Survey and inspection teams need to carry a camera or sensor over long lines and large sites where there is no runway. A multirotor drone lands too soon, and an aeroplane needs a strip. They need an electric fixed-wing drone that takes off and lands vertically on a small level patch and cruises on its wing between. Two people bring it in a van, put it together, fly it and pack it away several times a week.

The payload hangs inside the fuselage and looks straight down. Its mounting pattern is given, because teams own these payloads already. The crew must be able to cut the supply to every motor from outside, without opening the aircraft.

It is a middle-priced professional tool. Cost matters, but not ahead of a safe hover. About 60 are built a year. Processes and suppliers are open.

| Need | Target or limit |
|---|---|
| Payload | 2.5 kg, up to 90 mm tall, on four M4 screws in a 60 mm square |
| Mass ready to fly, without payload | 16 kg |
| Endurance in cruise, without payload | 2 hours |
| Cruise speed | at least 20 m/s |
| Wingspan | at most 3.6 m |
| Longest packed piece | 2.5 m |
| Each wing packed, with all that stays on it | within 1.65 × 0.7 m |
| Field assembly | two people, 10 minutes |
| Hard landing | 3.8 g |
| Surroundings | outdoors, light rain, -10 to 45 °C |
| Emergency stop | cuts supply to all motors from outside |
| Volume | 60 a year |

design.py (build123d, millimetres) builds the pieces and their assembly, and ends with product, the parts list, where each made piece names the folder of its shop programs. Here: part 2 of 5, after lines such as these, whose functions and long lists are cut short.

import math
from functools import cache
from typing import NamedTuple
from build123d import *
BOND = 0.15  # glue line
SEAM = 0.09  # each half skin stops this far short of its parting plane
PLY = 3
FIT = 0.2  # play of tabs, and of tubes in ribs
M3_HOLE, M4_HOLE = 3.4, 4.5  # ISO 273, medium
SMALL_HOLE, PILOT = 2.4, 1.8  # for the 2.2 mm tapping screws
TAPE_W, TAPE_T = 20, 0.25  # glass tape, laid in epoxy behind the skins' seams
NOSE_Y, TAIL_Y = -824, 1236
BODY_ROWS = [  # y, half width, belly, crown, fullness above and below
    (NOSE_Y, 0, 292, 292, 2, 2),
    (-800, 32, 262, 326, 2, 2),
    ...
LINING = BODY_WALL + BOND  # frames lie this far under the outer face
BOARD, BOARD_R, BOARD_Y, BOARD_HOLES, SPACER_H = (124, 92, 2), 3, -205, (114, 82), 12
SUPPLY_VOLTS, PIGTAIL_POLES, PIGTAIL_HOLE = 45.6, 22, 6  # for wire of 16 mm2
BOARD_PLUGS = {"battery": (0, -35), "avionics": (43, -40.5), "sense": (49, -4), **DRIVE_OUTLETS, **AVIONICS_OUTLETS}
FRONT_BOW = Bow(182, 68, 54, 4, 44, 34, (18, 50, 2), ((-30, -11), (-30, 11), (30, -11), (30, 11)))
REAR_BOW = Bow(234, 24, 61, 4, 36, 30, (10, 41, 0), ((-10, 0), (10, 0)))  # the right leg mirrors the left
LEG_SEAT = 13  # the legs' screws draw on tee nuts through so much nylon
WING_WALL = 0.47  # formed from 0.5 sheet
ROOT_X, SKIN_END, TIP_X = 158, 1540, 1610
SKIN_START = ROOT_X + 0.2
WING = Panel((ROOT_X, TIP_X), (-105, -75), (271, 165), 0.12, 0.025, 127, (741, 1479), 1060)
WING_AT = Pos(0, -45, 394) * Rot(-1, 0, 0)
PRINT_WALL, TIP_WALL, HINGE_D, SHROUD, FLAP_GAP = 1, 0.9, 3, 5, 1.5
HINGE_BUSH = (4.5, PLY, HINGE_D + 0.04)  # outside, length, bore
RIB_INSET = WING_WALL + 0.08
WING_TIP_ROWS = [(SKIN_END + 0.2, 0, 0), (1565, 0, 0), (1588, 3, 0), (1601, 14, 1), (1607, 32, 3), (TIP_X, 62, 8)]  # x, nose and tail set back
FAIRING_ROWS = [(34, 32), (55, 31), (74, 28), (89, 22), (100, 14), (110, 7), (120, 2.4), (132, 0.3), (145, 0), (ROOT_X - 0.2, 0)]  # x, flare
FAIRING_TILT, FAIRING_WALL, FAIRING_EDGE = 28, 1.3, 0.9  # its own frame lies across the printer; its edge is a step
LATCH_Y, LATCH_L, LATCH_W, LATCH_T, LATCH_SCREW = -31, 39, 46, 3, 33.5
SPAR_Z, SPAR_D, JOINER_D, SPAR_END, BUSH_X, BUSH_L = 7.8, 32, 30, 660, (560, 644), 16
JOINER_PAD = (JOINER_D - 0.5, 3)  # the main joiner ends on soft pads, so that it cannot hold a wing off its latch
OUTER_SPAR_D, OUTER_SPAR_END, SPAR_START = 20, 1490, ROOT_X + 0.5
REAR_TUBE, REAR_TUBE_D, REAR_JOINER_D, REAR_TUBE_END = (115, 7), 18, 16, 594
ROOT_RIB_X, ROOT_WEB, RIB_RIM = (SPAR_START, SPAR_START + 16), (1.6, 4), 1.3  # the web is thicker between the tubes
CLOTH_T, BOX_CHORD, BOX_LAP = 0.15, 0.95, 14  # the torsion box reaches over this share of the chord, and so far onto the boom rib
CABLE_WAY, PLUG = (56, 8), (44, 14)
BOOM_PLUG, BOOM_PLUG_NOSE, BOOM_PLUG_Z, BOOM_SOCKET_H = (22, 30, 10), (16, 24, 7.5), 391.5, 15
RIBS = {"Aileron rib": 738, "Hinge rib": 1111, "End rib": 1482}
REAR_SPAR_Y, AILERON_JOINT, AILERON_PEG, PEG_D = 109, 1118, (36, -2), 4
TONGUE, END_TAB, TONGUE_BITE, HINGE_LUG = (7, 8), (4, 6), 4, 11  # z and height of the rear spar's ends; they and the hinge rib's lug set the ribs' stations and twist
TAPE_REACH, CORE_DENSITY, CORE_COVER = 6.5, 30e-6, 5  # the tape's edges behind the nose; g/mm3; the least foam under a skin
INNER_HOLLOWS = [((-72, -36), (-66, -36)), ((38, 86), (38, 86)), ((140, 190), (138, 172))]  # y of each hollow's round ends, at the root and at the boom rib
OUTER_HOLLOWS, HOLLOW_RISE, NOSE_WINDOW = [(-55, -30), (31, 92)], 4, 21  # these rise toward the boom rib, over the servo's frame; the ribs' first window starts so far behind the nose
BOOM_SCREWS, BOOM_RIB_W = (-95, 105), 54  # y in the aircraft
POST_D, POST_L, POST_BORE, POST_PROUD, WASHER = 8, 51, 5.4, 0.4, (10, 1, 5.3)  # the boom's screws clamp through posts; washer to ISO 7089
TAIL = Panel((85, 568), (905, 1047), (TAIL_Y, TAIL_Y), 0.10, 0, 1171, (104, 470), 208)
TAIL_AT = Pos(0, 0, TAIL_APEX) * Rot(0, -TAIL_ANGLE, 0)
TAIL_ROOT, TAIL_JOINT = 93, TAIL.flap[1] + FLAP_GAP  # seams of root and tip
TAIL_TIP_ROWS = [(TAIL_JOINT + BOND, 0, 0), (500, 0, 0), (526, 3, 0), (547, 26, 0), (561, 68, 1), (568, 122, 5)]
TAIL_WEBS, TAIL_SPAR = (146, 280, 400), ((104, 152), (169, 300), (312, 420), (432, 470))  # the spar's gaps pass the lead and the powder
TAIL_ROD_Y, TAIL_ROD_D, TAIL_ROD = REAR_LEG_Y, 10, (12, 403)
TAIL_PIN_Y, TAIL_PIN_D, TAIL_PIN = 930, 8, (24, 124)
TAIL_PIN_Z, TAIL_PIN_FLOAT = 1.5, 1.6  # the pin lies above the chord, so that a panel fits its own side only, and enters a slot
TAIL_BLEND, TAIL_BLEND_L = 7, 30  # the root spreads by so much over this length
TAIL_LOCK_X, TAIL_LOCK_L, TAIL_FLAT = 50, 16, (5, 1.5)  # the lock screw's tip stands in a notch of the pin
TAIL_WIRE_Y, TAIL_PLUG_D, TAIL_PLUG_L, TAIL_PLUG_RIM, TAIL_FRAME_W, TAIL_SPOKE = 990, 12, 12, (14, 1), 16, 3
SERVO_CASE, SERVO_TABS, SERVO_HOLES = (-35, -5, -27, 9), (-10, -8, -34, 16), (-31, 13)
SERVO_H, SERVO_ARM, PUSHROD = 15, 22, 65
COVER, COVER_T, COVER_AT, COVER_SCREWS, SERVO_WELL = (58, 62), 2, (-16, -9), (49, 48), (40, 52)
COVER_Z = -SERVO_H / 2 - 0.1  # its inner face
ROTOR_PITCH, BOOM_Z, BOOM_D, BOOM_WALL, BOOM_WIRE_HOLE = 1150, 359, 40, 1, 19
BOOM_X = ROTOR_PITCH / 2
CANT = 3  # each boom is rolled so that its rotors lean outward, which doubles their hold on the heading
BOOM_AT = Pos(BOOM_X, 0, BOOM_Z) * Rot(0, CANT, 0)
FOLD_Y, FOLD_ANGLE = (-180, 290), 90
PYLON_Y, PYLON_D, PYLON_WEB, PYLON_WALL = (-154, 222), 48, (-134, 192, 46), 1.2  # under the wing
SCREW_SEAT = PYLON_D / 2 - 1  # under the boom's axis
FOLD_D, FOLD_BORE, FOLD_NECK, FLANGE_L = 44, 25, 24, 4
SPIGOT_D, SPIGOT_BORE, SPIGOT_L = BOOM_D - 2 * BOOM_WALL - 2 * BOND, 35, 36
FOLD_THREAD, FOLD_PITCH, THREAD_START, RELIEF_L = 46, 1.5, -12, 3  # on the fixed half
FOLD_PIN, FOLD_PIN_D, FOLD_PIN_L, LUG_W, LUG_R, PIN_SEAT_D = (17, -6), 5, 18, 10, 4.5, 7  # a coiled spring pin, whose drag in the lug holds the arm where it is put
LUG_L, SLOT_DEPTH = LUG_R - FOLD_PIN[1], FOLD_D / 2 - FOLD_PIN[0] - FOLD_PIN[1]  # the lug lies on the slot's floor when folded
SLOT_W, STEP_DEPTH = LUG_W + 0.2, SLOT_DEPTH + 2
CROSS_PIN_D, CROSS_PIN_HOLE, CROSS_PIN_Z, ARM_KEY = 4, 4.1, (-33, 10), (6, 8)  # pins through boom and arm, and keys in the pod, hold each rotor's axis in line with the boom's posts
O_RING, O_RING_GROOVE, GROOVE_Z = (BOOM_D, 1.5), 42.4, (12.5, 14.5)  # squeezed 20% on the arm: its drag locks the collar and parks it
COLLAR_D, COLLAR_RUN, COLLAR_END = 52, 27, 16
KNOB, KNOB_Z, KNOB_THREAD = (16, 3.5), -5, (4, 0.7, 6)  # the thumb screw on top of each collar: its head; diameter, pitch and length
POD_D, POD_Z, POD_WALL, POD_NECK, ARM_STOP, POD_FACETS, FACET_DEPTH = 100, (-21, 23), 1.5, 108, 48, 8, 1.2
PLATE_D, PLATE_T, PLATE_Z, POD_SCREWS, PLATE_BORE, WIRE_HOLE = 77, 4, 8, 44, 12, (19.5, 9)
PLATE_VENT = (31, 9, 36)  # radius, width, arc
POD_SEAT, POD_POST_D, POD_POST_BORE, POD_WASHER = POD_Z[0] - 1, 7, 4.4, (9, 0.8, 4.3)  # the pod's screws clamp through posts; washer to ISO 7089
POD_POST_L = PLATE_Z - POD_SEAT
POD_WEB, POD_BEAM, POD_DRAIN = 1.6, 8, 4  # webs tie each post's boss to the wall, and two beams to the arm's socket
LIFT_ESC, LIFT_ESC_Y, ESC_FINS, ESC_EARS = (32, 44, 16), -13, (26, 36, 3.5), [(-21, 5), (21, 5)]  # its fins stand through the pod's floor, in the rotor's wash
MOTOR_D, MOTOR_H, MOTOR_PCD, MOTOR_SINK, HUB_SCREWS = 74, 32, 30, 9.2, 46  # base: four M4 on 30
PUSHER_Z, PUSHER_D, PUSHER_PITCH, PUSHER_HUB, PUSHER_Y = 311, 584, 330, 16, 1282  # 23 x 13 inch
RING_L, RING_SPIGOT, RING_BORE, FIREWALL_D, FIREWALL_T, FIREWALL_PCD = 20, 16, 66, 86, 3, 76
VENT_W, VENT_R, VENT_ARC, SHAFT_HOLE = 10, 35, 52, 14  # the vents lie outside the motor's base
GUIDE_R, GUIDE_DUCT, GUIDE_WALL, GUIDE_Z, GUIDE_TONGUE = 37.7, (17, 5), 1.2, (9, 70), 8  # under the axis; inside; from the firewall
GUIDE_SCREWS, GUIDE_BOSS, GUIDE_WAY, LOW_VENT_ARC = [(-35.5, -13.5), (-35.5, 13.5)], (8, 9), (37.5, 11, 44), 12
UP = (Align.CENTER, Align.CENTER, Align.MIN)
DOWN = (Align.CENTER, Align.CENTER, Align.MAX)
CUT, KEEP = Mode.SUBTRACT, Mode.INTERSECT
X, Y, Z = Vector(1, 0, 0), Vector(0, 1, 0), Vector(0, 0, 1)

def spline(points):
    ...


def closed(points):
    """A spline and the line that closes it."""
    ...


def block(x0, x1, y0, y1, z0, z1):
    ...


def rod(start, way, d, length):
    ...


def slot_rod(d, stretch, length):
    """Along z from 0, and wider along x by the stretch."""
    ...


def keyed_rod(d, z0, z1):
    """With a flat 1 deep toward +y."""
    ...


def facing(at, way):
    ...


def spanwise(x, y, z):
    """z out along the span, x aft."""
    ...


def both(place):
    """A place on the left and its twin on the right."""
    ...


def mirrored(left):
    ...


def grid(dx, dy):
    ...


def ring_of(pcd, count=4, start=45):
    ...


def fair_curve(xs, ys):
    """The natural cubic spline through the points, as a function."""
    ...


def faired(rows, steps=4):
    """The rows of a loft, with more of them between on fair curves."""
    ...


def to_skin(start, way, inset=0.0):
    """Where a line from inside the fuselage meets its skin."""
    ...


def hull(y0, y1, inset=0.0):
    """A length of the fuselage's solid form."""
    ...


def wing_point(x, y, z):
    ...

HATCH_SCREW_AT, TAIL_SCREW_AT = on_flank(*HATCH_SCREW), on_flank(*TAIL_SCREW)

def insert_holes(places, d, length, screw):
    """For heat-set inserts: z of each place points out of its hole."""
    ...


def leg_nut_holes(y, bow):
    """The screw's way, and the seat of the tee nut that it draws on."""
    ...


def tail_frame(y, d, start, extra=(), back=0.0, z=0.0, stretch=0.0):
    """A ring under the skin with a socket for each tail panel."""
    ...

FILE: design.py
def make_rear_tail_frame():
    y, bow = TAIL_ROD_Y, REAR_BOW
    pad = block(-24, 24, y - bow.root / 2, y + bow.root / 2, 200, bow.top + LEG_SEAT)
    reach = TAIL_SCREW_AT.position
    lugs = [block(x - 14, x + 14, y, reach.Y + 6, reach.Z - 4, reach.Z + 9) for x in (-reach.X - 3, reach.X + 3)]
    with BuildPart() as p:
        add(tail_frame(y, TAIL_ROD_D, TAIL_ROD[0], [pad, *lugs], 45))
        add(block(-90, 90, y - 30, y + 30, 200, bow.top), mode=CUT)
        add(leg_nut_holes(y, bow), mode=CUT)
        with Locations(*both(TAIL_SCREW_AT)):
            Cylinder(PILOT / 2, 8, align=DOWN, mode=CUT)
    return p.part


RING_AT = Location(Plane((0, TAIL_Y, PUSHER_Z), x_dir=Z, z_dir=Y))


def vents(radius=VENT_R, width=VENT_W, arc=VENT_ARC, angles=(0, 90, 180, 270)):
    with BuildSketch() as s:
        with Locations(*[Rot(0, 0, angle) for angle in angles]):
            SlotArc(Edge.make_circle(radius, start_angle=-arc / 2, end_angle=arc / 2), width)
    return s.sketch


def make_tail_ring():
    """Closes the fuselage and seats the firewall; z aft from the skin's end."""
    r, seat = BODY_ROWS[-1][1], RING_L - FIREWALL_T
    lip = r - LINING - 3
    with BuildPart() as p:
        with BuildSketch(Plane.XZ):
            with BuildLine():
                ThreePointArc((r - 0.3, BOND), (r - 3, 12), (FIREWALL_D / 2 + 2, RING_L))
                Polyline((FIREWALL_D / 2 + 2, RING_L), (FIREWALL_D / 2 + FIT, RING_L), (FIREWALL_D / 2 + FIT, seat), (RING_BORE / 2, seat), (RING_BORE / 2, seat - 6.5),
                         (lip - 4, seat - 6.5), (lip, 2), (lip, BOND), (r - 0.3, BOND))
            make_face()
        revolve(axis=Axis.Z)
        add(RING_AT.inverse() * hull(TAIL_Y - RING_SPIGOT, TAIL_Y + 1, LINING))
        add(rod((0, 0, 1.5), -Z, 2 * lip, 2 * RING_SPIGOT), mode=CUT)
        add(insert_holes([Pos(x, y, seat) for x, y in ring_of(FIREWALL_PCD)], 3, 4, 8), mode=CUT)
        extrude(vents(), RING_L, dir=Z, mode=CUT)
        extrude(vents(*GUIDE_WAY, [180]), RING_L, dir=Z, mode=CUT)
    return p.part


def make_firewall():
    with BuildPart() as p:
        with BuildSketch():
            Circle(FIREWALL_D / 2)
            Circle(SHAFT_HOLE / 2, mode=CUT)
            add([vents(angles=(0, 90, 270)), vents(arc=LOW_VENT_ARC, angles=[180])], mode=CUT)
            with Locations(*GUIDE_SCREWS):
                Circle(M3_HOLE / 2, mode=CUT)
            for pcd, d in ((MOTOR_PCD, M4_HOLE), (FIREWALL_PCD, M3_HOLE)):
                with Locations(*ring_of(pcd)):
                    Circle(d / 2, mode=CUT)
        extrude(amount=FIREWALL_T)
    return p.part


GUIDE_INSERT_AT = [facing((x, y, 0), -Z) for x, y in GUIDE_SCREWS]


def make_lead_guide():
    """Screwed to the firewall, under the motor, and goes in with it; x up, z forward."""
    (width, height), wall, (start, end), (boss_d, boss_h) = GUIDE_DUCT, GUIDE_WALL, GUIDE_Z, GUIDE_BOSS
    roof, floor, half = height / 2 - GUIDE_R, -height / 2 - GUIDE_R, width / 2
    with BuildPart() as p:
        add([block(floor - wall, roof + wall, -half - wall, half + wall, 0, end), block(floor + 1, roof + wall, *[y for _, y in GUIDE_SCREWS], 0, boss_h)])
        add([rod((x, y, 0), Z, boss_d, boss_h) for x, y in GUIDE_SCREWS])
        add([block(roof, roof + PLY, -half, half, end - 4, end + GUIDE_TONGUE), block(roof, roof + PLY, -half - wall, half + wall, end + GUIDE_TONGUE, end + GUIDE_TONGUE + 2)])
        with BuildSketch(Plane.XZ):  # the duct, and the bevel over which the leads turn in to the motor's base
            Polygon((floor, 0), (roof + wall, 0), (roof + wall, start), (roof, start + 2.6), (roof, end), (floor, end), align=None)
        extrude(amount=half, both=True, mode=CUT)
        add(insert_holes(GUIDE_INSERT_AT, 3, 4, boss_h), mode=CUT)
    return p.part


# ================================================================ legs
def leg_bow(bow):
    """z = 0 is the face that bears on the fuselage."""
    a, r = math.radians(bow.angle), bow.radius
    toe = Plane(bow.toe.origin - Z * bow.top, x_dir=Y, z_dir=bow.toe.z_dir)
    with BuildPart() as p:
        with BuildSketch():
            Rectangle(bow.flat, bow.root, align=(Align.MIN, Align.CENTER))
        extrude(amount=-bow.t)
        revolve(p.faces().sort_by(Axis.X)[-1], Axis((bow.flat, 0, -bow.t - r), Y), math.degrees(a))
        for back, width in ((bow.leg, bow.root), (0, bow.tip)):
            with BuildSketch(toe.offset(-back)):
                Rectangle(width, bow.t)
        loft(ruled=True)
        mirror(about=Plane.YZ)
        with Locations(*bow.screws):
            Hole(M4_HOLE / 2)
    return p.part


def make_front_bow():
    return leg_bow(FRONT_BOW)


def make_rear_bow():
    return leg_bow(REAR_BOW)


def foot(bow):
    """x along the foot, z down the leg from its end."""
    d, length, up = bow.foot
    with BuildPart() as p:
        with Locations((0, 0, -up)):
            Cylinder(d / 2, length, rotation=(0, 90, 0))
        fillet(p.edges().filter_by(GeomType.CIRCLE), d / 7)
        with Locations((0, 0, -up)):
            Box(bow.tip + 4, bow.t + 3, d / 2 + 5, align=DOWN)
        Box(bow.tip + 1.2, bow.t + 2 * BOND, 30, align=DOWN, mode=CUT)
    return p.part


def make_front_foot():
    return foot(FRONT_BOW)


def make_rear_foot():
    return foot(REAR_BOW)


# ================================================================ wing
def skin_line(x, side, inset=0.0):
    """One face of the wing's section, from nose to tail."""
    edges = WING.edges(x)
    points = [WING.point(side * k / 24, edges, inset) for k in range(25)]
    return [Vector(x, y if k < 24 else edges[1], z * (k > 0) + side * SEAM * (1 - k / 24) ** 8) for k, (y, z) in enumerate(points)]


def servo_place(panel):
    """The servo lies on its cover, flush with the underside, one pushrod ahead of the hinge."""
    line = Plane(panel.axis)
    y = panel.hinge - PUSHROD
    for _ in range(6):
        x, mid = panel.link + COVER_AT[0], y + COVER_AT[1]
        slope = math.atan((panel.height(x, mid + 25, -1) - panel.height(x, mid - 25, -1)) / 50)
        z = panel.height(x, mid, -1) + (COVER_T - COVER_Z) / math.cos(slope) - COVER_AT[1] * math.tan(slope) - line.origin.Z
        y = panel.hinge - math.sqrt(PUSHROD**2 - z**2)
    lean = math.degrees(math.asin(-z / PUSHROD))
    at = panel.axis * Rot(lean, 0, 0) * Pos(0, -PUSHROD, 0)
    return at * Rot(math.degrees(slope) - lean, 0, 0), at


WING_SERVO_AT, WING_LINK_AT = servo_place(WING)  # the case; the arm, square to the pushrod
TAIL_SERVO_AT, TAIL_LINK_AT = servo_place(TAIL)
_slope = (WING.height(ROOT_X, LATCH_Y + 20, 1) - WING.height(ROOT_X, LATCH_Y - 20, 1)) / 40
LATCH_AT = Pos(ROOT_X, LATCH_Y, WING.height(ROOT_X, LATCH_Y, 1) - 2.2) * Rot(math.degrees(math.atan(_slope)), 0, 0)
BOOM_SCREW_AT = [WING_AT.inverse() * BOOM_AT * facing((0, y, 0), -Z) for y in BOOM_SCREWS]
BOOM_HOLES = [(at * Pos(0, 0, -PYLON_D / 2)).position for at in BOOM_SCREW_AT]
BOOM_RIB_X = (BOOM_X - BOOM_RIB_W / 2, BOOM_X + BOOM_RIB_W / 2)
BOX_END = BOOM_RIB_X[0] + BOX_LAP
NOSE_TAPE_X = (BOX_END + 1, SKIN_END - 14)
BOOM_WIRE_Y = wing_point(0, CABLE_WAY[0], 0).Y
BOOM_PLUG_AT = Pos(BOOM_X, BOOM_WIRE_Y, BOOM_PLUG_Z)  # where plug and socket meet


def boom_plug_way(play, z0, z1):
    return block(*[way * (size / 2 + play) for size in BOOM_PLUG[:2] for way in (-1, 1)], z0, z1)


def latch_pocket():
    return LATCH_AT * block(-LATCH_L - 0.4, LATCH_L + 0.4, -LATCH_W / 2 - 0.4, LATCH_W / 2 + 0.4, 0, 12)


def skin_plan(side):
    """The skin seen from above, as the router trims it."""
    x0, x1 = ROOT_X, SKIN_END
    with BuildSketch() as s:
        Polygon((x0 - 5, -120), (x1 + 5, -120), (x1 + 5, WING.edges(x1 + 5)[1] - 0.2), (x0 - 5, WING.edges(x0 - 5)[1] - 0.2), align=None)
        with Locations((sum(WING.flap) / 2, WING.hinge - SHROUD + 100)):
            RectangleRounded(WING.flap[1] - WING.flap[0] + 2 * FLAP_GAP, 200, 2.2, mode=CUT)
        if side > 0:
            with Locations((ROOT_X, LATCH_Y + 0.1)):
                RectangleRounded(2 * LATCH_L + 2, LATCH_W + 1.6, 2.2, mode=CUT)
        else:
            middle = (WING_SERVO_AT * Pos(*COVER_AT, COVER_Z - COVER_T)).position
            with Locations((middle.X, middle.Y)):
                RectangleRounded(COVER[0] + 1, COVER[1] + 1, 3.5, mode=CUT)
            with Locations(*[(at.X, at.Y) for at in BOOM_HOLES]):
                Circle((POST_D + 1) / 2, mode=CUT)
            with Locations((BOOM_X, CABLE_WAY[0])):
                RectangleRounded(BOOM_PLUG[0] + 2, BOOM_PLUG[1] + 2, 2.5, mode=CUT)
    return s.sketch.face()


@cache
def wing_skin(side):
    wires = []
    for x in (SKIN_START + (SKIN_END - SKIN_START) * k / 5 for k in range(6)):
        outer, inner = skin_line(x, side), skin_line(x, side, WING_WALL)
        wires.append(Wire([spline(outer), Edge.make_line(outer[-1], inner[-1]), spline(inner[::-1]), Edge.make_line(inner[0], outer[0])]))
    with BuildPart() as p:
        add(Solid.make_loft(wires))
        extrude(Pos(0, 0, -50) * skin_plan(side), 100, dir=Z, clean=False, mode=KEEP)
    return p.part


def make_left_upper_skin():
    return wing_skin(1)


def make_left_lower_skin():
    return wing_skin(-1)


def make_right_upper_skin():
    return mirrored(wing_skin(1))


def make_right_lower_skin():
    return mirrored(wing_skin(-1))


@cache
def make_left_nose_tape():
    """Laps the seam of the leading edge from inside, beyond the torsion box"""
    sections = []
    for x in NOSE_TAPE_X:
        nose, tail = WING.edges(x)
        outer, inner = ([(x, *WING.point(math.sqrt(TAPE_REACH / (tail - nose)) * k / 6, (nose, tail), inset)) for k in range(-6, 7)] for inset in (RIB_INSET, RIB_INSET + TAPE_T))
        sections.append(Wire([spline(outer), Edge.make_line(outer[-1], inner[-1]), spline(inner[::-1]), Edge.make_line(inner[0], outer[0])]))
    with BuildPart() as p:
        add(Solid.make_loft(sections, ruled=True))
    return p.part


def make_right_nose_tape():
    return mirrored(make_left_nose_tape())


def hinge_point(x):
    return (WING.axis * Pos(x - WING.link, 0, 0)).position


def hollow(x, ys, cover=CORE_COVER):
    """The outline at x round two circles, which keep the cover from both skins."""
    spans = [(y, WING.height(x, y, -1) + cover, WING.height(x, y, 1) - cover) for y in ys]
    (a, ra), (b, rb) = [(complex(y, (low + top) / 2), (top - low) / 2) for y, low, top in spans]
    aft, lean = (b - a) / abs(b - a), (ra - rb) / abs(b - a)
    over, under = (aft * complex(lean, side * math.sqrt(1 - lean**2)) for side in (1, -1))
    p = [(x, c.real, c.imag) for c in (a + ra * over, b + rb * over, b + rb * aft, b + rb * under, a + ra * under, a - ra * aft)]
    return Wire([Edge.make_line(*p[:2]), Edge.make_three_point_arc(*p[1:4]), Edge.make_line(*p[3:5]), Edge.make_three_point_arc(*p[4:], p[0])])


def rib_windows(x, play=2 * FIT):
    """They lie in line with the cores' hollows, and pass the servo's lead."""
    return [Face(hollow(x, ys, CORE_COVER - play)) for ys in ((WING.edges(x)[0] + NOSE_WINDOW, OUTER_HOLLOWS[0][1]), OUTER_HOLLOWS[1])]


def rib(name):
    """x across its thickness."""
    x = RIBS[name]
    hinge, nose = hinge_point(x), WING.edges(x)[0]
    with BuildPart() as p:
        with BuildSketch(Plane.YZ):
            add(Plane.YZ.offset(x + PLY / 2).to_local_coords(Face(WING.profile(x + PLY / 2, RIB_INSET, 0.9))))
            with Locations((nose, 0)):  # room for the tape
                Rectangle(2 * TAPE_REACH + 2, 80, mode=CUT)
            if name == "Hinge rib":
                with Locations((REAR_SPAR_Y, 0)):
                    Rectangle(200, 80, align=(Align.MIN, Align.CENTER), mode=CUT)
                with Locations(((REAR_SPAR_Y + hinge.Y) / 2, hinge.Z)):
                    SlotCenterToCenter(hinge.Y - REAR_SPAR_Y, HINGE_LUG)
            for y, z, d in ((0, SPAR_Z, OUTER_SPAR_D), (hinge.Y, hinge.Z, HINGE_D if name == "End rib" else HINGE_BUSH[0])):
                with Locations((y, z)):
                    Circle((d + FIT) / 2, mode=CUT)
            if name in ("Aileron rib", "End rib"):
                z, height = TONGUE if name == "Aileron rib" else END_TAB
                with Locations((REAR_SPAR_Y + PLY / 2, z)):
                    Rectangle(PLY + FIT, height + FIT, mode=CUT)
            add([Plane.YZ.offset(x).to_local_coords(window) for window in rib_windows(x)], mode=CUT)
        extrude(amount=PLY / 2, both=True)
    return p.part


def make_aileron_rib():
    return rib("Aileron rib")


def make_hinge_rib():
    return rib("Hinge rib")


def make_end_rib():
    return rib("End rib")


def make_rear_spar():
    """Closes the wing ahead of the aileron; its tongue runs through the aileron rib into the boom rib. y across its thickness."""
    ends = (RIBS["Aileron rib"] + PLY / 2, RIBS["End rib"] - PLY / 2)
    with BuildPart() as p:
        with BuildSketch(Plane.XZ):
            with Locations((ends[1], END_TAB[0])):
                Rectangle(2 * PLY, END_TAB[1])
            Polygon(*[(x, WING.height(x, REAR_SPAR_Y + PLY, side, RIB_INSET + 0.05)) for side in (-1, 1) for x in ends[::-side]], align=None)
            with Locations((ends[0] + 1, TONGUE[0])):
                Rectangle(ends[0] + 1 - BOOM_RIB_X[1] + TONGUE_BITE, TONGUE[1], align=(Align.MAX, Align.CENTER))
            with Locations((RIBS["Hinge rib"], hinge_point(RIBS["Hinge rib"]).Z)):
                Rectangle(PLY + FIT, HINGE_LUG + FIT, mode=CUT)
        extrude(amount=PLY / 2, both=True)
    return p.part


def tongue_way(x0, x1):
    return block(x0, x1, REAR_SPAR_Y - FIT / 2, REAR_SPAR_Y + PLY + FIT / 2, *[TONGUE[0] + way * (TONGUE[1] + FIT) / 2 for way in (-1, 1)])


# The cores back the skins against buckling. They are cut from rigid foam by hot wire, with hollows that save weight and take the leads, and are slid on between the ribs before the skins close
# A foam cutter supplies them, since the shop has no hot wire. The wire's entry slits are left out
# The outer spar is waxed and bonded in its bushes only, so that the outer skins can grow and shrink along it
def core_body(x0, x1):
    def inset(u):
        return RIB_INSET + (TAPE_T + 0.05) * math.exp(-(u / 0.24) ** 6)

    return Solid.make_loft([closed([(x, *WING.point(u, WING.edges(x), inset(u))) for u in (0.98 * k / 18 for k in range(-18, 19))]) for x in (x0, x1)], ruled=True)


def box_body(x0, x1, depth=CLOTH_T + 0.05):
    """The wing's form so far under the torsion box's outer face; as it stands, what the box is wound on."""
    nose, tail = WING.edges(x0)
    return WING.body(x0, x1, RIB_INSET + depth, BOX_CHORD - depth / (tail - nose))


def tube_ways(x0, x1, grow=FIT):
    return [rod((x0, y, z), X, d + grow, x1 - x0) for y, z, d in ((0, SPAR_Z, SPAR_D), (*REAR_TUBE, REAR_TUBE_D))]


LATCH_BLOCK = (SPAR_START, ROOT_X + LATCH_L + 6, LATCH_Y - LATCH_W / 2 - 5, LATCH_Y + LATCH_W / 2 + 5, 21, 40)
SERVO_LEAD = (Vector(BOOM_RIB_X[1], CABLE_WAY[0], CABLE_WAY[1] + 5), (WING_SERVO_AT * Pos(SERVO_CASE[0], COVER_AT[1], 2)).position)
BOOM_RIB_CHORD = 0.8
OUTER_CORES = dict(zip(("middle", "aileron", "outer"), zip([BOOM_RIB_X[1], *[x + PLY / 2 for x in RIBS.values()]], [x - PLY / 2 for x in RIBS.values()])))


@cache
def make_left_torsion_box():
    """Carbon cloth, wound on the bias round root rib, inner core and boom rib: it takes the boom's pitching moment to the root."""
    nose, tail = WING.edges(BOX_END)
    with BuildPart() as p:
        add(box_body(SPAR_START, BOX_END, 0))
        add(box_body(SPAR_START - 1, BOX_END + 1, CLOTH_T), mode=CUT)
        add([latch_pocket(), block(BOOM_RIB_X[0], BOX_END + 1, nose + BOOM_RIB_CHORD * (tail - nose), 300, -30, 40)], mode=CUT)
    return p.part


def make_right_torsion_box():
    return mirrored(make_left_torsion_box())


@cache
def make_left_core(name):
    if name == "inner":
        return inner_core()
    (x0, x1), end = OUTER_CORES[name], OUTER_CORES["outer"][1] + 1
    with BuildPart() as p:
        add(core_body(x0, x1))
        add([Solid.extrude(Face(hollow(end, ys)), (BOOM_RIB_X[1] - 1 - end, 0, HOLLOW_RISE)) for ys in OUTER_HOLLOWS], mode=CUT)
        if name == "middle":
            add([rod((x0, 0, SPAR_Z), X, SPAR_D + FIT, x1 - x0), tongue_way(x0, x1), rod(hinge_point(AILERON_ROD[0] - 3), X, HINGE_D + 2, 10)], mode=CUT)
        else:
            add([rod((x0, 0, SPAR_Z), X, OUTER_SPAR_D + FIT, x1 - x0), block(x0, x1, REAR_SPAR_Y, 260, -30, 40)], mode=CUT)
        if name == "aileron":
            with Locations(WING_SERVO_AT * Pos(*COVER_AT, COVER_Z + 6.6)):
                Box(COVER[0] + 12.4, COVER[1] + 12.4, 20, align=DOWN, mode=CUT)
                Box(*SERVO_WELL, SERVO_H + 4, mode=CUT)
    return p.part


def inner_core():
    x0, x1 = ROOT_RIB_X[1], BOOM_RIB_X[0]
    with BuildPart() as p:
        add(box_body(x0, x1))
        add(tube_ways(x0, x1), mode=CUT)
        for ends in INNER_HOLLOWS:
            add(Solid.make_loft([hollow(x, ys) for x, ys in zip((x0 - 1, x1 + 1), ends)], ruled=True), mode=CUT)
        add(block(*LATCH_BLOCK), mode=CUT)
    return p.part


def make_right_core(name):
    return mirrored(make_left_core(name))


BOOM_INSERT_AT = [at * Pos(0, 0, SCREW_SEAT - POST_L) for at in BOOM_SCREW_AT]


@cache
def make_left_boom_rib():
    """Takes the boom's two screws into both spar tubes and the torsion box, and holds its socket"""
    (x0, x1), socket = BOOM_RIB_X, WING_AT.inverse() * BOOM_PLUG_AT
    with BuildPart() as bays:
        add(WING.body(x0 - 1, x1 + 1, RIB_INSET + RIB_RIM, BOOM_RIB_CHORD - 0.02))
        add([block(BOOM_X - 1.5, BOOM_X + 1.5, -120, 220, -30, 40), *tube_ways(x0 - 2, x1 + 2, 4),
             socket * boom_plug_way(1.5, -30, 40), *[at * rod((0, 0, 10), -Z, 14, 60) for at in BOOM_INSERT_AT]], mode=CUT)
    with BuildPart() as rebate:
        add(block(x0 - 1, BOX_END + 0.5, -120, 260, -30, 40))
        add(box_body(x0 - 2, x1), mode=CUT)
    with BuildPart() as p:
        add(WING.body(x0, x1, RIB_INSET + 0.05, BOOM_RIB_CHORD))
        add(rebate.part, mode=CUT)
        add(bays.part, mode=CUT)
        add([rod((x0 - 1, 0, SPAR_Z), X, SPAR_D + FIT, 60), rod((REAR_TUBE_END + 0.3, *REAR_TUBE), -X, REAR_TUBE_D + FIT, 60)], mode=CUT)
        add([rod((x0 - 1, *CABLE_WAY), X, 22, 60), socket * boom_plug_way(BOND, -30, FIT + BOOM_SOCKET_H + BOND), tongue_way(x1 - TONGUE_BITE - FIT, x1 + 1),
             block(x0 - 1, x1 + 1, -120, WING.edges(x1)[0] + TAPE_REACH + 0.5, -30, 40)], mode=CUT)
        add([*insert_holes(BOOM_INSERT_AT, 5, 10, 15), *[at * rod((0, 0, 0), Z, POST_D + 1, 10) for at in BOOM_INSERT_AT]], mode=CUT)
    return p.part


def make_right_boom_rib():
    return mirrored(make_left_boom_rib())


LATCH_SCREW_AT = [LATCH_AT * Pos(way * LATCH_SCREW, 0, 0) for way in (-1, 1)]

@cache
def make_left_root_rib():
    """Both tubes run through it and are bonded in its bosses. It closes the torsion box, and holds the plug and the latch"""
    (x0, x1), (web, strut) = ROOT_RIB_X, ROOT_WEB
    with BuildPart() as bays:
        add(WING.body(x0 + web, x1 + 1, RIB_INSET + CLOTH_T + RIB_RIM, BOX_CHORD - 0.03))
        add([*tube_ways(x0, x1 + 2, 4), plug_way(x0, x1 + 2, 1.5), block(x0, x0 + strut, 0, REAR_TUBE[0], -30, 40), block(*LATCH_BLOCK)], mode=CUT)
    with BuildPart() as beyond:
        add(block(x1, LATCH_BLOCK[1] + 1, -120, 280, -30, 40))
        add(block(x0, LATCH_BLOCK[1] + 1, *LATCH_BLOCK[2:]), mode=CUT)
    with BuildPart() as p:
        add(box_body(x0, LATCH_BLOCK[1]))
        add(beyond.part, mode=CUT)
        add(bays.part, mode=CUT)
        add([*tube_ways(x0 - 1, LATCH_BLOCK[1] + 1), plug_way(x0 - 1, x1 + 1, FIT / 2), latch_pocket(), *insert_holes(LATCH_SCREW_AT[1:], 3, 4, 12)], mode=CUT)
    return p.part


def make_right_root_rib():
    return mirrored(make_left_root_rib())


def make_spar_bush():
    with BuildPart() as p:
        with BuildSketch():
            Circle((JOINER_D - FIT) / 2)
            Circle((OUTER_SPAR_D + FIT) / 2, mode=CUT)
        extrude(amount=BUSH_L)
    return p.part


def make_joiner_pad():
    return round_stock(*JOINER_PAD)


FLARE = fair_curve(*zip(*FAIRING_ROWS))


def fairing_point(x, u, wall=0.0):
    """The wing's section, spreading at nose, underside and tail to run into the fuselage."""
    share = (1 - u) ** 8 + 0.3 * u**10 if u > 0 else 1 - 0.65 * u * u
    y, z = WING.point(u, WING.edges(ROOT_X), wall - FLARE(x) * share)
    return x, y + 0.45 * FLARE(x) * u**8, z


def fairing_edge(u):
    """Where the fairing's top has thinned to its edge on the fuselage."""
    inner, outer = FAIRING_ROWS[0][0] + 1, ROOT_X
    for _ in range(12):
        x = (inner + outer) / 2
        p = wing_point(*fairing_point(x, u))
        inner, outer = (inner, x) if p.Z - to_skin((x, p.Y, 300), Z, -BOND).Z > FAIRING_EDGE else (x, outer)
    return Vector(*fairing_point(x, u)[:2], -5)


def plug_way(x0, x1, play):
    return block(x0, x1, *[middle + way * (size / 2 + play) for middle, size in zip(CABLE_WAY, PLUG) for way in (-1, 1)])


FAIRING_FRAME = Rot(FAIRING_TILT, 0, 0)


@cache
def make_left_fairing():
    face = ROOT_X - 0.2
    with BuildPart() as room:
        add(Solid.make_loft([closed([fairing_point(face - 2.5 - 6 * i, 0.95 * k / 18, FAIRING_WALL) for k in range(-18, 19)]) for i in range(20)]))
        add([LATCH_AT * block(-LATCH_L - 3, 0, -LATCH_W / 2 - 2, LATCH_W / 2 + 2, -1.5, 12), LATCH_SCREW_AT[0] * rod((0, 0, 0), -Z, 9, 7),
             plug_way(face - 16, face, 1.5)], mode=CUT)
    with BuildPart() as p:
        add(Solid.make_loft([closed([fairing_point(face - 4.5 * i, k / 18) for k in range(-18, 19)]) for i in range(28)]))
        add(WING_AT.inverse() * hull(-200, 260, -BOND), mode=CUT)
        edge = [fairing_edge(k / 24) for k in range(6, 24)]
        extrude(Face(Wire([spline(edge), *Wire.make_polygon([edge[-1], edge[-1] - X * 70, edge[0] - X * 70, edge[0]], close=False).edges()])), 50, dir=Z, mode=CUT)
        add(room.part, mode=CUT)
        add([rod((20, 0, SPAR_Z), X, SPAR_D + FIT, 150), rod((20, *REAR_TUBE), X, REAR_TUBE_D + FIT, 150), latch_pocket(),
             plug_way(face - 20, face + 1, 0.18)], mode=CUT)
        add(insert_holes(LATCH_SCREW_AT[:1], 3, 4, 10), mode=CUT)
    with BuildPart() as turned:
        add(FAIRING_FRAME * p.part)
    return turned.part


def make_right_fairing():
    return mirrored(make_left_fairing())


def tip_body(panel, rows, wall=0.0):
    """A tip's outer form or, given a wall, its hollow."""
    sections = []
    for x, nose, tail in faired(rows):
        x += 2 * (bool(wall) and not sections)  # the end wall
        y0, y1 = panel.edges(x)
        if not wall:
            sections.append(panel.profile(x, 0, 1, (y0 + nose, y1 - tail)))
        elif x < rows[-2][0] - 4:
            sections.append(panel.profile(x, wall, 0.9, (y0 + 1.12 * nose + 0.3, y1 - tail)))
    return Solid.make_loft(sections)


@cache
def make_left_wing_tip():
    x = WING_TIP_ROWS[0][0]
    with BuildPart() as p:
        add(tip_body(WING, WING_TIP_ROWS))
        add(WING.body(x - 12, x + 2, RIB_INSET + 0.05, 0.9))
        add([tip_body(WING, WING_TIP_ROWS, TIP_WALL), WING.body(x - 13, x + 4, RIB_INSET + 1.2, 0.87)], mode=CUT)
    return p.part


def make_right_wing_tip():
    return mirrored(make_left_wing_tip())


# ================================================================ control surfaces, about the hinge line
def flap_section(panel, x, inset=0.0):
    """The wing's or tail's section behind the hinge, with a round nose about it."""
    t, reach = (x - panel.flap[0]) / (panel.flap[1] - panel.flap[0]), 0.85 if inset else 1
    faces = []
    for side in (1, -1):
        ends = []
        for end in panel.flap:
            middle = (panel.height(end, panel.hinge, 1) + panel.height(end, panel.hinge, -1)) / 2
            ys = [(panel.edges(end)[1] - panel.hinge) * reach * k / 4 for k in range(5)]
            ends.append([Vector(x - panel.link, y, panel.height(end, panel.hinge + y, side) - middle - side * inset) for y in ys])
        faces.append([a + (b - a) * t for a, b in zip(*ends)])
    top, low = faces
    nose = Edge.make_three_point_arc(low[0], (x - panel.link, -top[0].Z, 0), top[0])
    return Wire([spline(top), Edge.make_line(top[-1], low[-1]), spline(low[::-1]), nose])


def flap_body(panel, x0, x1, inset=0.0):
    return Solid.make_loft([flap_section(panel, x, inset) for x in (x0, x1)], ruled=True)


AILERON_BUSHES = (WING.flap[0], AILERON_JOINT - HINGE_BUSH[1], WING.flap[1] - HINGE_BUSH[1])  # x of their inner ends
RIB_BUSHES = (RIBS["Aileron rib"] - PLY / 2, RIBS["Hinge rib"] - PLY / 2)
RUDDER_BUSHES = (TAIL.flap[0], TAIL.flap[1] - HINGE_BUSH[1])


def flap(panel, x0, x1, bays, bushes, link_at=None):
    """Hollow between its webs, which are bored for the hinge rod, for its bushes and to let the powder out."""
    with BuildPart() as p:
        add(flap_body(panel, x0, x1))
        if link_at:
            eye = (panel.axis.inverse() * link_at * Pos(0, PUSHROD, -SERVO_ARM)).position
            with BuildSketch(Plane.YZ):
                Polygon((5, -3), (eye.Y - 3.5, eye.Z + 1), (eye.Y + 3, eye.Z - 1.5), (26, -3), align=None)
                with Locations((eye.Y, eye.Z)):
                    Circle(4)
                    Circle(1.1, mode=CUT)
            extrude(amount=1.5, both=True)
        add([flap_body(panel, a, b, PRINT_WALL) for a, b in bays], mode=CUT)
        add([rod((x0 - panel.link - 1, y, -0.06 * y * bool(panel.camber)), X, d, x1 - x0 + 2) for y, d in ((0, HINGE_D + 0.8), (12, 5))], mode=CUT)
        add([rod((x - panel.link, 0, 0), X, HINGE_BUSH[0] + FIT, HINGE_BUSH[1]) for x in bushes], mode=CUT)
    return p.part


@cache
def make_left_inner_aileron():
    x0, lug = WING.flap[0], RIBS["Hinge rib"] - WING.link
    with BuildPart() as p:
        add(flap(WING, x0, AILERON_JOINT, [(x0 + 5, 900), (901.2, WING.link - 2), (WING.link + 2, RIBS["Hinge rib"] - 6)], AILERON_BUSHES[:2], WING_LINK_AT))
        add(block(lug - 2.5, lug + 2.5, -20, 7, -20, 20), mode=CUT)
        add(rod((lug + 3, *AILERON_PEG), X, PEG_D + 2 * BOND, 10), mode=CUT)
    return p.part


@cache
def make_left_outer_aileron():
    """The aileron is printed in two lengths"""
    x0, x1 = AILERON_JOINT + BOND, WING.flap[1]
    with BuildPart() as p:
        add(flap(WING, x0, x1, [(x0 + 2, 1300), (1301.2, x1 - 5)], AILERON_BUSHES[2:]))
        add(rod((x0 - WING.link + 1, *AILERON_PEG), -X, PEG_D, 4.5))
    return p.part


def make_right_inner_aileron():
    return mirrored(make_left_inner_aileron())


def make_right_outer_aileron():
    return mirrored(make_left_outer_aileron())


@cache
def make_left_ruddervator():
    x0, x1 = TAIL.flap
    return flap(TAIL, x0, x1, [(x0 + 5, TAIL.link - 2), (TAIL.link + 2, 350), (351.2, x1 - 5)], RUDDER_BUSHES, TAIL_LINK_AT)


def make_right_ruddervator():
    return mirrored(make_left_ruddervator())


AILERON_ROD = (RIBS["Aileron rib"] - 6, RIBS["End rib"] + 4)
RUDDER_ROD = (TAIL_ROOT + 2, TAIL.flap[1] + 10)


def round_stock(d, length, bore=0.0):
    with BuildPart() as p:
        with BuildSketch():
            Circle(d / 2)
            if bore:
                Circle(bore / 2, mode=CUT)
        extrude(amount=length)
    return p.part


def hinge_rod(ends):
    """Pointed, to find its bushes."""
    return turned([(0, 0), (HINGE_D - 2, 0), (HINGE_D, 1.5), (HINGE_D, ends[1] - ends[0]), (0, ends[1] - ends[0])])


def make_aileron_rod():
    return hinge_rod(AILERON_ROD)


def make_ruddervator_rod():
    return hinge_rod(RUDDER_ROD)


def make_hinge_bush():
    return round_stock(*HINGE_BUSH)


def make_tail_pin():
    with BuildPart() as p:
        add(round_stock(TAIL_PIN_D, TAIL_PIN[1] - TAIL_PIN[0]))
        with Locations((0, -TAIL_PIN_D / 2, TAIL_LOCK_X - TAIL_PIN[0])):
            Box(TAIL_PIN_D, 2 * TAIL_FLAT[1], TAIL_FLAT[0], mode=CUT)
    return p.part


# ================================================================ servo mounts
def cover_seat():
    """What a servo and its cover take out of the frame, about the cover's middle."""
    with BuildPart() as p:
        with BuildSketch(Plane.XY.offset(COVER_Z)):
            RectangleRounded(COVER[0] + 0.6, COVER[1] + 0.6, 3.3)
        extrude(amount=-8)
        Box(*SERVO_WELL, 2 * -COVER_Z + 0.2)
        with Locations(*[(x, y, COVER_Z - 1) for x, y in grid(*COVER_SCREWS)]):
            Cylinder(PILOT / 2, 9, align=UP)
    return p.part


def servo_rim(low):
    with BuildPart() as p:
        with BuildSketch(Plane.XY.offset(low)):
            RectangleRounded(COVER[0] + 12, COVER[1] + 12, 6)
        extrude(amount=COVER_Z + 3 - low)
        with Locations(*[(x, y, COVER_Z) for x, y in grid(*COVER_SCREWS)]):
            Cylinder(3.2, 6.5, align=UP)
    return p.part


def make_servo_frame():
    with BuildPart() as p:
        add(servo_rim(COVER_Z - COVER_T + WING_WALL + 0.2))
        add(cover_seat(), mode=CUT)
    return p.part


@cache
def make_left_servo_cover():
    with BuildPart() as p:
        with BuildSketch(Plane.XY.offset(COVER_Z)):
            with Locations(COVER_AT):
                RectangleRounded(*COVER, 3)
                with GridLocations(*COVER_SCREWS, 2, 2):
                    Circle(SMALL_HOLE / 2, mode=CUT)
            RectangleRounded(4.6, 22, 1, mode=CUT)
        extrude(amount=-COVER_T)
        for y in SERVO_HOLES:
            add(block(SERVO_TABS[0] - 6, SERVO_TABS[0], y - 3.4, y + 3.4, COVER_Z, 3.5))
            add(rod((SERVO_TABS[0], y, 0), -X, PILOT, 6), mode=CUT)
    return p.part


def make_right_servo_cover():
    return mirrored(make_left_servo_cover())


# ================================================================ tail
TAIL_PEG, TAIL_DRAIN = (1080, 5), (1125, 9)  # y and diameter of the tip's peg and of the powder's way out


def tail_sockets(wall=0.0, stretch=0.0):
    """The bores for the pin and the rod, or with a wall the sleeves round them."""
    return [spanwise(20, TAIL_PIN_Y, TAIL_PIN_Z) * slot_rod(TAIL_PIN_D + FIT + 2 * wall, stretch, TAIL_PIN[1] - 19.8 + wall),
            rod((20, TAIL_ROD_Y, 0), X, TAIL_ROD_D + FIT + 2 * wall, (112 if wall else TAIL_ROD[1]) - 19.8 + wall)]


def tail_plug_seat(x, way):
    """The keyed bore and the recess for the rim, from the face at x."""
    at, (d, depth) = spanwise(x, TAIL_WIRE_Y, 0), TAIL_PLUG_RIM
    return [at * keyed_rod(TAIL_PLUG_D, *sorted((0, way * (TAIL_PLUG_L + 1)))), at * rod((0, 0, 0), Z * way, d + 2 * BOND, depth + 0.05)]


def tail_plug_boss(x, way):
    return rod((x, TAIL_WIRE_Y, 0), X * way, TAIL_PLUG_RIM[0] + 3, TAIL_PLUG_L - 3)


def tail_root_body(x0, x1, wall=0.0):
    """The tail's section, spreading to run into the fuselage."""
    sections = []
    for x in (x0 + (x1 - x0) * i / 6 for i in range(7)):
        spread = TAIL_BLEND * ((TAIL_ROOT - x) / TAIL_BLEND_L) ** 2
        sections.append(closed([(x, *TAIL.point(u, TAIL.edges(x), wall - spread * (1 - 0.85 * u * u))) for u in ((0.95 if wall else 1) * k / 18 for k in range(-18, 19))]))
    return Solid.make_loft(sections)


@cache
def make_left_tail_root():
    """The stub on the fuselage that the tail panel plugs onto."""
    face = TAIL_ROOT - FIT
    with BuildPart() as room:
        add(tail_root_body(40, TAIL_ROOT - 2, PRINT_WALL + 0.2))
        add([*tail_sockets(1.4, TAIL_PIN_FLOAT), tail_plug_boss(face, -1)], mode=CUT)
    with BuildPart() as p:
        add(tail_root_body(42, face))
        add([room.part, *tail_sockets(stretch=TAIL_PIN_FLOAT), *tail_plug_seat(face, -1)], mode=CUT)
        add(TAIL_AT.inverse() * hull(850, TAIL_Y + 25, -BOND), mode=CUT)
    return p.part


def make_right_tail_root():
    return mirrored(make_left_tail_root())


@cache
def make_left_tail_panel():
    well, cove = TAIL_SERVO_AT * Pos(*COVER_AT), [TAIL.height(x, TAIL.hinge, 1) + 0.8 for x in TAIL.flap]
    x0 = TAIL.flap[0] - FLAP_GAP
    with BuildPart() as room:
        add(TAIL.body(TAIL_ROOT + 2, TAIL_JOINT - 2, PRINT_WALL, 0.9))
        add([block(0, 500, TAIL.hinge - 10.5, 1300, -30, 30), *[block(x, x + 1.5, 850, 1300, -30, 30) for x in TAIL_WEBS], well * servo_rim(-16)], mode=CUT)
        add([block(a, b, TAIL_ROD_Y - 0.6, TAIL_ROD_Y + 0.6, -30, 30) for a, b in TAIL_SPAR], mode=CUT)
        add([*tail_sockets(1.4), tail_plug_boss(TAIL_ROOT, 1), rod((TAIL_ROD[1] - 12, TAIL_ROD_Y, 0), X, TAIL_ROD_D + 3, 14)], mode=CUT)
    with BuildPart() as p:
        add(TAIL.body(TAIL_ROOT, TAIL_JOINT))
        add(room.part, mode=CUT)
        add([block(x0, 500, TAIL.hinge - SHROUD, 1300, -30, 30), Solid.make_cone(*cove, TAIL_JOINT - x0 + 1, Plane((x0, TAIL.hinge, 0), z_dir=X))], mode=CUT)
        add([*tail_sockets(), rod((RUDDER_ROD[0] - 0.3, TAIL.hinge, 0), X, HINGE_D + FIT, 12), rod((60, TAIL_DRAIN[0], 0), X, TAIL_DRAIN[1], 420),
             *tail_plug_seat(TAIL_ROOT, 1), rod((TAIL_WEBS[0] - 5, TAIL_WIRE_Y, 0), X, TAIL_PLUG_D, 10),
             rod((TAIL_JOINT - 4, TAIL_PEG[0], 0), X, TAIL_PEG[1] + 0.3, 6), well * cover_seat()], mode=CUT)
    return p.part


def make_right_tail_panel():
    return mirrored(make_left_tail_panel())


def make_tail_tip():
    x = TAIL_TIP_ROWS[0][0]
    with BuildPart() as room:
        add(tip_body(TAIL, TAIL_TIP_ROWS, TIP_WALL))
        add(rod((x, TAIL.hinge, 0), X, 8, 12), mode=CUT)
    with BuildPart() as p:
        add(tip_body(TAIL, TAIL_TIP_ROWS))
        add(rod((x + 1, TAIL_PEG[0], 0), -X, TAIL_PEG[1], 4))
        add([room.part, *[rod((x - 1, y, 0), X, TAIL_DRAIN[1], 5) for y in (TAIL_DRAIN[0], TAIL_ROD_Y + 6)], rod((RUDDER_ROD[1] + 0.3, TAIL.hinge, 0), -X, HINGE_D + FIT, 12)], mode=CUT)
    return p.part


# ================================================================ booms
BOOM_TUBE = (FOLD_Y[0] + FOLD_NECK, FOLD_Y[1] - FOLD_NECK)
BOOM_PINS = (FOLD_Y[0] - CROSS_PIN_Z[0], FOLD_Y[1] + CROSS_PIN_Z[0])


def make_boom_tube():
    """The origin lies on its axis, amid the rotors."""
    with BuildPart() as p:
        with BuildSketch(Plane.XZ.offset(-BOOM_TUBE[0])):
            Circle(BOOM_D / 2)
            Circle(BOOM_D / 2 - BOOM_WALL, mode=CUT)
        extrude(amount=BOOM_TUBE[0] - BOOM_TUBE[1])
        with Locations(*[(0, y) for y in BOOM_SCREWS]):
            Cylinder((POST_D + FIT) / 2, 2 * BOOM_D, mode=CUT)
        with Locations(*[(0, y) for y in BOOM_PINS]):
            Cylinder(CROSS_PIN_HOLE / 2, 2 * BOOM_D, mode=CUT)
        with Locations((0, BOOM_WIRE_Y)):
            Cylinder(BOOM_WIRE_HOLE / 2, BOOM_D, align=UP, mode=CUT)
    return p.part


def make_boom_post():
    """Runs through pylon and tube up to the wing's insert, so that the screw cannot crush the tube"""
    return round_stock(POST_D, POST_L, POST_BORE)


@cache
def make_left_pylon():
    """A shell with saddles at the posts, whose holes set the cant, and under the boom's plug."""
    (y0, y1), (web0, web1, width) = PYLON_Y, PYLON_WEB
    saddles = [(y, POST_D + 5) for y in BOOM_SCREWS] + [(BOOM_WIRE_Y + way * (BOOM_PLUG[1] - 1) / 2, 5) for way in (-1, 1)]
    with BuildPart() as room:
        add(rod((0, y0 + 4, 0), Y, PYLON_D - 2 * PYLON_WALL, y1 - y0 - 8))
        with BuildSketch():
            with Locations((0, (web0 + web1) / 2)):
                RectangleRounded(width - 2 * PYLON_WALL, web1 - web0 - 2 * PYLON_WALL, 18 - PYLON_WALL)
        extrude(amount=50)
        add([block(-30, 30, y - length / 2, y + length / 2, -30, 60) for y, length in saddles], mode=CUT)
    with BuildPart() as p:
        with BuildSketch(Plane.XZ.offset(-y0)):
            Circle(PYLON_D / 2)
        extrude(amount=y0 - y1)
        fillet(p.edges().filter_by(GeomType.CIRCLE), 2.5)
        with BuildSketch():
            with Locations((0, (web0 + web1) / 2)):
                RectangleRounded(width, web1 - web0, 18)
        extrude(amount=WING_AT.position.Z - BOOM_Z - 3)
        add(Pos(-BOOM_X, 0, -BOOM_Z) * WING_AT * WING.body(BOOM_X - 30, BOOM_X + 30, -0.2), mode=CUT)
        add([room.part, Pos(-BOOM_X, 0, -BOOM_Z) * BOOM_PLUG_AT * boom_plug_way(BOND, -BOOM_PLUG[2] - BOND, 0)], mode=CUT)
        add(rod((0, y0 - 1, 0), Y, BOOM_D + 2 * BOND, y1 - y0 + 2), mode=CUT)
        with Locations(*[Rot(0, CANT, 0) * facing((0, y, POST_PROUD - SCREW_SEAT), -Z) for y in BOOM_SCREWS]):
            Cylinder(WASHER[0] / 2 + 0.5, 5, align=UP, mode=CUT)
            Cylinder(POST_D / 2 + BOND, 70, align=DOWN, mode=CUT)
    return p.part


def make_right_pylon():
    return mirrored(make_left_pylon())


def turned(points):
    with BuildPart() as p:
        with BuildSketch(Plane.XZ):
            Polygon(*[(d / 2, z) for d, z in points], align=None)
        revolve(axis=Axis.Z)
    return p.part


BOOM_SLEEVE_END = -FOLD_NECK - SPIGOT_L
ARM_SLEEVE_END = FLANGE_L + SPIGOT_L
ROLL_OFF = FOLD_PIN[0]  # x + z on the bevel that lets the arm's face roll round the pin


def make_boom_sleeve():
    """The fixed half of a fold: spigot, M46 x 1.5 thread for the collar, and the fork for the hinge pin."""
    end, (px, pz) = BOOM_SLEEVE_END, FOLD_PIN
    with BuildPart() as p:
        add(turned([(FOLD_BORE, 0), (FOLD_D - 1, 0), (FOLD_D, -0.5), (FOLD_D, THREAD_START), (FOLD_THREAD, THREAD_START - 1), (FOLD_THREAD, -FOLD_NECK), (SPIGOT_D, -FOLD_NECK),
                    (SPIGOT_D, end + 0.5), (SPIGOT_D - 1, end), (SPIGOT_BORE, end), (SPIGOT_BORE, -STEP_DEPTH), (FOLD_BORE, -STEP_DEPTH)]))
        add(block(8, 30, -SLOT_W / 2, SLOT_W / 2, -SLOT_DEPTH, 1), mode=CUT)
        with BuildSketch(Plane.XZ):
            Polygon((ROLL_OFF - 1, 1), (ROLL_OFF + 7, -7), (ROLL_OFF + 7, 1), align=None)
        extrude(amount=FOLD_D, both=True, mode=CUT)
        add([rod((px, -30, pz), Y, FOLD_PIN_D, 60), *[rod((px, way * FOLD_PIN_L / 2, pz), Y * way, PIN_SEAT_D, 20) for way in (-1, 1)],
             rod((0, -30, CROSS_PIN_Z[0]), Y, CROSS_PIN_HOLE, 60)], mode=CUT)
    return p.part


def make_arm_sleeve():
    """The folding half: lug, the flange that the collar draws on, and spigot."""
    end = ARM_SLEEVE_END
    with BuildPart() as p:
        add(turned([(FOLD_BORE, -LUG_L), (FOLD_D, -LUG_L), (FOLD_D, FLANGE_L - 0.4), (FOLD_D - 0.8, FLANGE_L), (SPIGOT_D, FLANGE_L), (SPIGOT_D, end - 0.5), (SPIGOT_D - 1, end),
                    (SPIGOT_BORE, end), (SPIGOT_BORE, FLANGE_L - 1), (FOLD_BORE, FLANGE_L - 1)]))
        fillet(p.edges().filter_by(GeomType.CIRCLE).group_by(Axis.Z)[0].sort_by(SortBy.RADIUS)[-1], LUG_R)
        with BuildSketch():
            Circle(FOLD_D)
            Rectangle(FOLD_D, LUG_W, align=(Align.MIN, Align.CENTER), mode=CUT)
        extrude(amount=-LUG_L - 1, mode=CUT)
        add([rod((FOLD_PIN[0], -10, FOLD_PIN[1]), Y, FOLD_PIN_D, 20), rod((0, -30, CROSS_PIN_Z[1]), Y, CROSS_PIN_HOLE, 60)], mode=CUT)
    return p.part


COLLAR_MOUTH, COLLAR_BORE, COLLAR_LIP, RELIEF_D = 1 - FOLD_NECK, FOLD_D + 0.1, BOOM_D + 0.4, FOLD_THREAD + 0.6


def make_collar():
    """A knurled union nut: it screws onto the fixed half, and its shoulder draws the arm's flange tight against the joint face."""
    z0, z1, relief, (g0, g1) = COLLAR_MOUTH, COLLAR_END, THREAD_START + RELIEF_L, GROOVE_Z
    with BuildPart() as p:
        add(turned([(FOLD_THREAD, z0), (COLLAR_D - 2, z0), (COLLAR_D, z0 + 1), (COLLAR_D, z1 - 3), (COLLAR_D - 6, z1), (COLLAR_LIP, z1),
                    (COLLAR_LIP, g1), (O_RING_GROOVE, g1), (O_RING_GROOVE, g0), (COLLAR_LIP, g0), (COLLAR_LIP, FLANGE_L), (COLLAR_BORE, FLANGE_L),
                    (COLLAR_BORE, relief), (RELIEF_D, relief), (RELIEF_D, THREAD_START), (FOLD_THREAD, THREAD_START)]))
        add(rod((0, 0, KNOB_Z), Y, KNOB_THREAD[0], COLLAR_D), mode=CUT)
    return p.part


def make_collar_knob():
    """Its tip, at z = 0, is screwed down on the boom sleeve, so that the collar cannot shake loose."""
    (d, height), (shank, _, length) = KNOB, KNOB_THREAD
    return turned([(0, 0), (shank - 1, 0), (shank, 0.5), (shank, length), (d - 1, length), (d, length + 0.5), (d, length + height - 0.5), (d - 1, length + height), (0, length + height)])


def make_cross_pin():
    """Bonded through tube and sleeve, and ground flush with the tube, so that collar and pylon pass over it."""
    with BuildPart() as p:
        add(rod((0, -BOOM_D / 2, 0), Y, CROSS_PIN_D, BOOM_D))
        Cylinder((BOOM_D - 0.1) / 2, BOOM_D, mode=KEEP)
    return p.part


def neck_section(y, half_w, half_h, n, z=0.0):
    turns = [k * math.pi / 12 for k in range(24)]
    reach = [(abs(math.sin(a)) ** n + abs(math.cos(a)) ** n) ** (-1 / n) for a in turns]
    return Wire([Edge.make_spline([Vector(half_w * r * math.sin(a), y, z - half_h * r * math.cos(a)) for a, r in zip(turns, reach)], periodic=True)])


def make_pod():
    """About the rotor's axis at the height of the boom, with the neck toward +y."""
    r, (low, top), tube, (key_w, key_l) = POD_D / 2, POD_Z, BOOM_D / 2 + 1.4, ARM_KEY
    with BuildPart() as socket:
        add(rod((0, ARM_STOP, 0), Y, BOOM_D + 2 * BOND, 80))
        add(block(-BOOM_D, BOOM_D, ARM_STOP, ARM_STOP + key_l, -key_w / 2, key_w / 2), mode=CUT)
    with BuildPart() as room:  # for the controller, open under the motor
        with BuildSketch(Plane.XZ):
            Polygon((0, low + POD_WALL), (r - 12, low + POD_WALL), (r - 5.5, low + 4.7), (r - 2, low + 11), (r - 2, top - 11), (PLATE_D / 2 + 0.5, top - 2.5), (PLATE_D / 2 + 0.5, top + 1), (0, top + 1), align=None)
        revolve(axis=Axis.Z)
        for x, y in grid(POD_SCREWS, POD_SCREWS):
            with BuildSketch(Pos(x, y, PLATE_Z - 0.1)):
                with Locations((x, 0)):
                    Rectangle(POD_SCREWS, POD_WEB)
                with Locations((0, y)):
                    Rectangle(POD_BEAM if y > 0 else POD_WEB, POD_SCREWS)
            extrude(amount=low - PLATE_Z, mode=CUT)
            add(rod((x + math.copysign(POD_POST_D + 0.5, x), y - POD_WEB, low + POD_WALL + POD_DRAIN / 2 + 0.5), Y, POD_DRAIN, 2 * POD_WEB))
    with BuildPart() as p:
        with BuildSketch(Plane.XZ):
            Polygon((0, low), (r, low), (r, top - 9), (r - 7, top), (0, top), align=None)
            fillet(vertices().filter_by(lambda v: v.X > r - 1 and v.Y < 0), 13)
            fillet(vertices().filter_by(lambda v: v.X > r - 8 and v.Y > 5), 3)
        revolve(axis=Axis.Z)
        facet = facing((r, 0, top - 9), (9, 0, 7)) * block(-30, 30, -30, 30, -FACET_DEPTH, 5)
        add([Rot(0, 0, 360 * k / POD_FACETS) * facet for k in range(POD_FACETS)], mode=CUT)
        add(Solid.make_loft([neck_section(*row) for row in faired([(20, 41, 19, 3.2), (42, 32, tube - 0.4, 2.8), (64, 24.5, tube, 2.3), (86, tube + 0.4, tube, 2), (POD_NECK, tube, tube, 2)], 3)]))
        add(room.part, mode=CUT)
        with Locations(*[(x, y, POD_SEAT + 0.1) for x, y in grid(POD_SCREWS, POD_SCREWS)]):
            Cylinder(POD_POST_D / 2 + 1.6, POD_POST_L - 0.2, align=UP)
            Cylinder(POD_POST_D / 2 + BOND, 100, mode=CUT)
        with Locations((0, LIFT_ESC_Y, low)):  # air comes in round the controller's fins, and water drains there
            Box(ESC_FINS[0] + 2, ESC_FINS[1] + 2, 2 * POD_WALL + 1, mode=CUT)
            with Locations(*ESC_EARS):
                Cylinder(M3_HOLE / 2, 2 * POD_WALL + 1, mode=CUT)
        add([socket.part, rod((0, 36, 0), Y, 30, 24)], mode=CUT)
    return p.part


def make_pod_post():
    """Takes the screw's clamp, so that the nylon cannot creep under it"""
    return round_stock(POD_POST_D, POD_POST_L, POD_POST_BORE)


def make_motor_plate():
    """Carries the motor, which draws air through its vents and over the controller"""
    with BuildPart() as p:
        with BuildSketch():
            Circle(PLATE_D / 2)
            Circle(PLATE_BORE / 2, mode=CUT)
            add(vents(*PLATE_VENT), mode=CUT)
            with Locations((0, WIRE_HOLE[0])):
                Circle(WIRE_HOLE[1] / 2, mode=CUT)
            with GridLocations(POD_SCREWS, POD_SCREWS, 2, 2):
                Circle(2, mode=CUT)
        extrude(amount=PLATE_T)
        with Locations(*[facing((x, y, 0), -Z) for x, y in ring_of(MOTOR_PCD)]):
            CounterSinkHole(M4_HOLE / 2, MOTOR_SINK / 2, counter_sink_angle=90)
    return p.part


# ================================================================ distribution board
def make_power_board():
    with BuildPart() as p:
        with BuildSketch():
            RectangleRounded(*BOARD[:2], BOARD_R)
            with GridLocations(*BOARD_HOLES, 2, 2):
                Circle(1.6, mode=CUT)
            with Locations(BOARD_PLUGS["battery"]):
                with GridLocations(PIGTAIL_POLES, 0, 2, 1):
                    Circle(PIGTAIL_HOLE / 2, mode=CUT)
        extrude(amount=BOARD[2])
    return p.part


# ================================================================ bought units
class Outrunner(NamedTuple):
    """z = 0 is the mounting face. The inside is"""
    d: float
    base: tuple  # diameter, height
    stack: tuple  # z of the laminations
    teeth: int
    poles: int
    bearing: tuple  # bore, outside
    top: float

    @property
    def gap(self):
        return self.d / 2 - 5.7

    @property
    def seats(self):
        return 2, self.stack[1] - 3


LIFT = Outrunner(MOTOR_D, (52, 5), (9, 24), 24, 28, (6, 13), MOTOR_H)
CRUISE = Outrunner(63, (58, 7), (12, 48), 12, 14, (8, 16), 57)
SHAFT_SHOULDER, DRIVE_WASHER_T, BACKPLATE_T, SPINNER = 24, 5, 2.5, (48, 64)
SHAFT_END = SHAFT_SHOULDER + DRIVE_WASHER_T + PUSHER_HUB + BACKPLATE_T + 25


def teeth_of(m, width, r0, r1, z0, z1):
    pitch = 2 * math.pi * 0.6 * m.gap / m.teeth
    return [Rot(0, 0, 360 * k / m.teeth) * block(r0 * m.gap, r1 * m.gap, -width * pitch / 2, width * pitch / 2, z0, z1) for k in range(m.teeth)]


def stator(m):
    with BuildPart() as p:
        Cylinder(m.base[0] / 2, m.base[1], align=UP)
        Cylinder(m.bearing[1] / 2 + 2, m.stack[1] + 2, align=UP)
        add([rod((0, 0, m.stack[0]), Z, 1.2 * m.gap, m.stack[1] - m.stack[0]), *teeth_of(m, 0.45, 0.55, 0.985, *m.stack)])
        Cylinder(m.bearing[1] / 2, m.top, align=UP, mode=CUT)
        with Locations(*ring_of(MOTOR_PCD)):
            Cylinder(2, m.base[1] + 0.5, align=UP, mode=CUT)
    return p.part
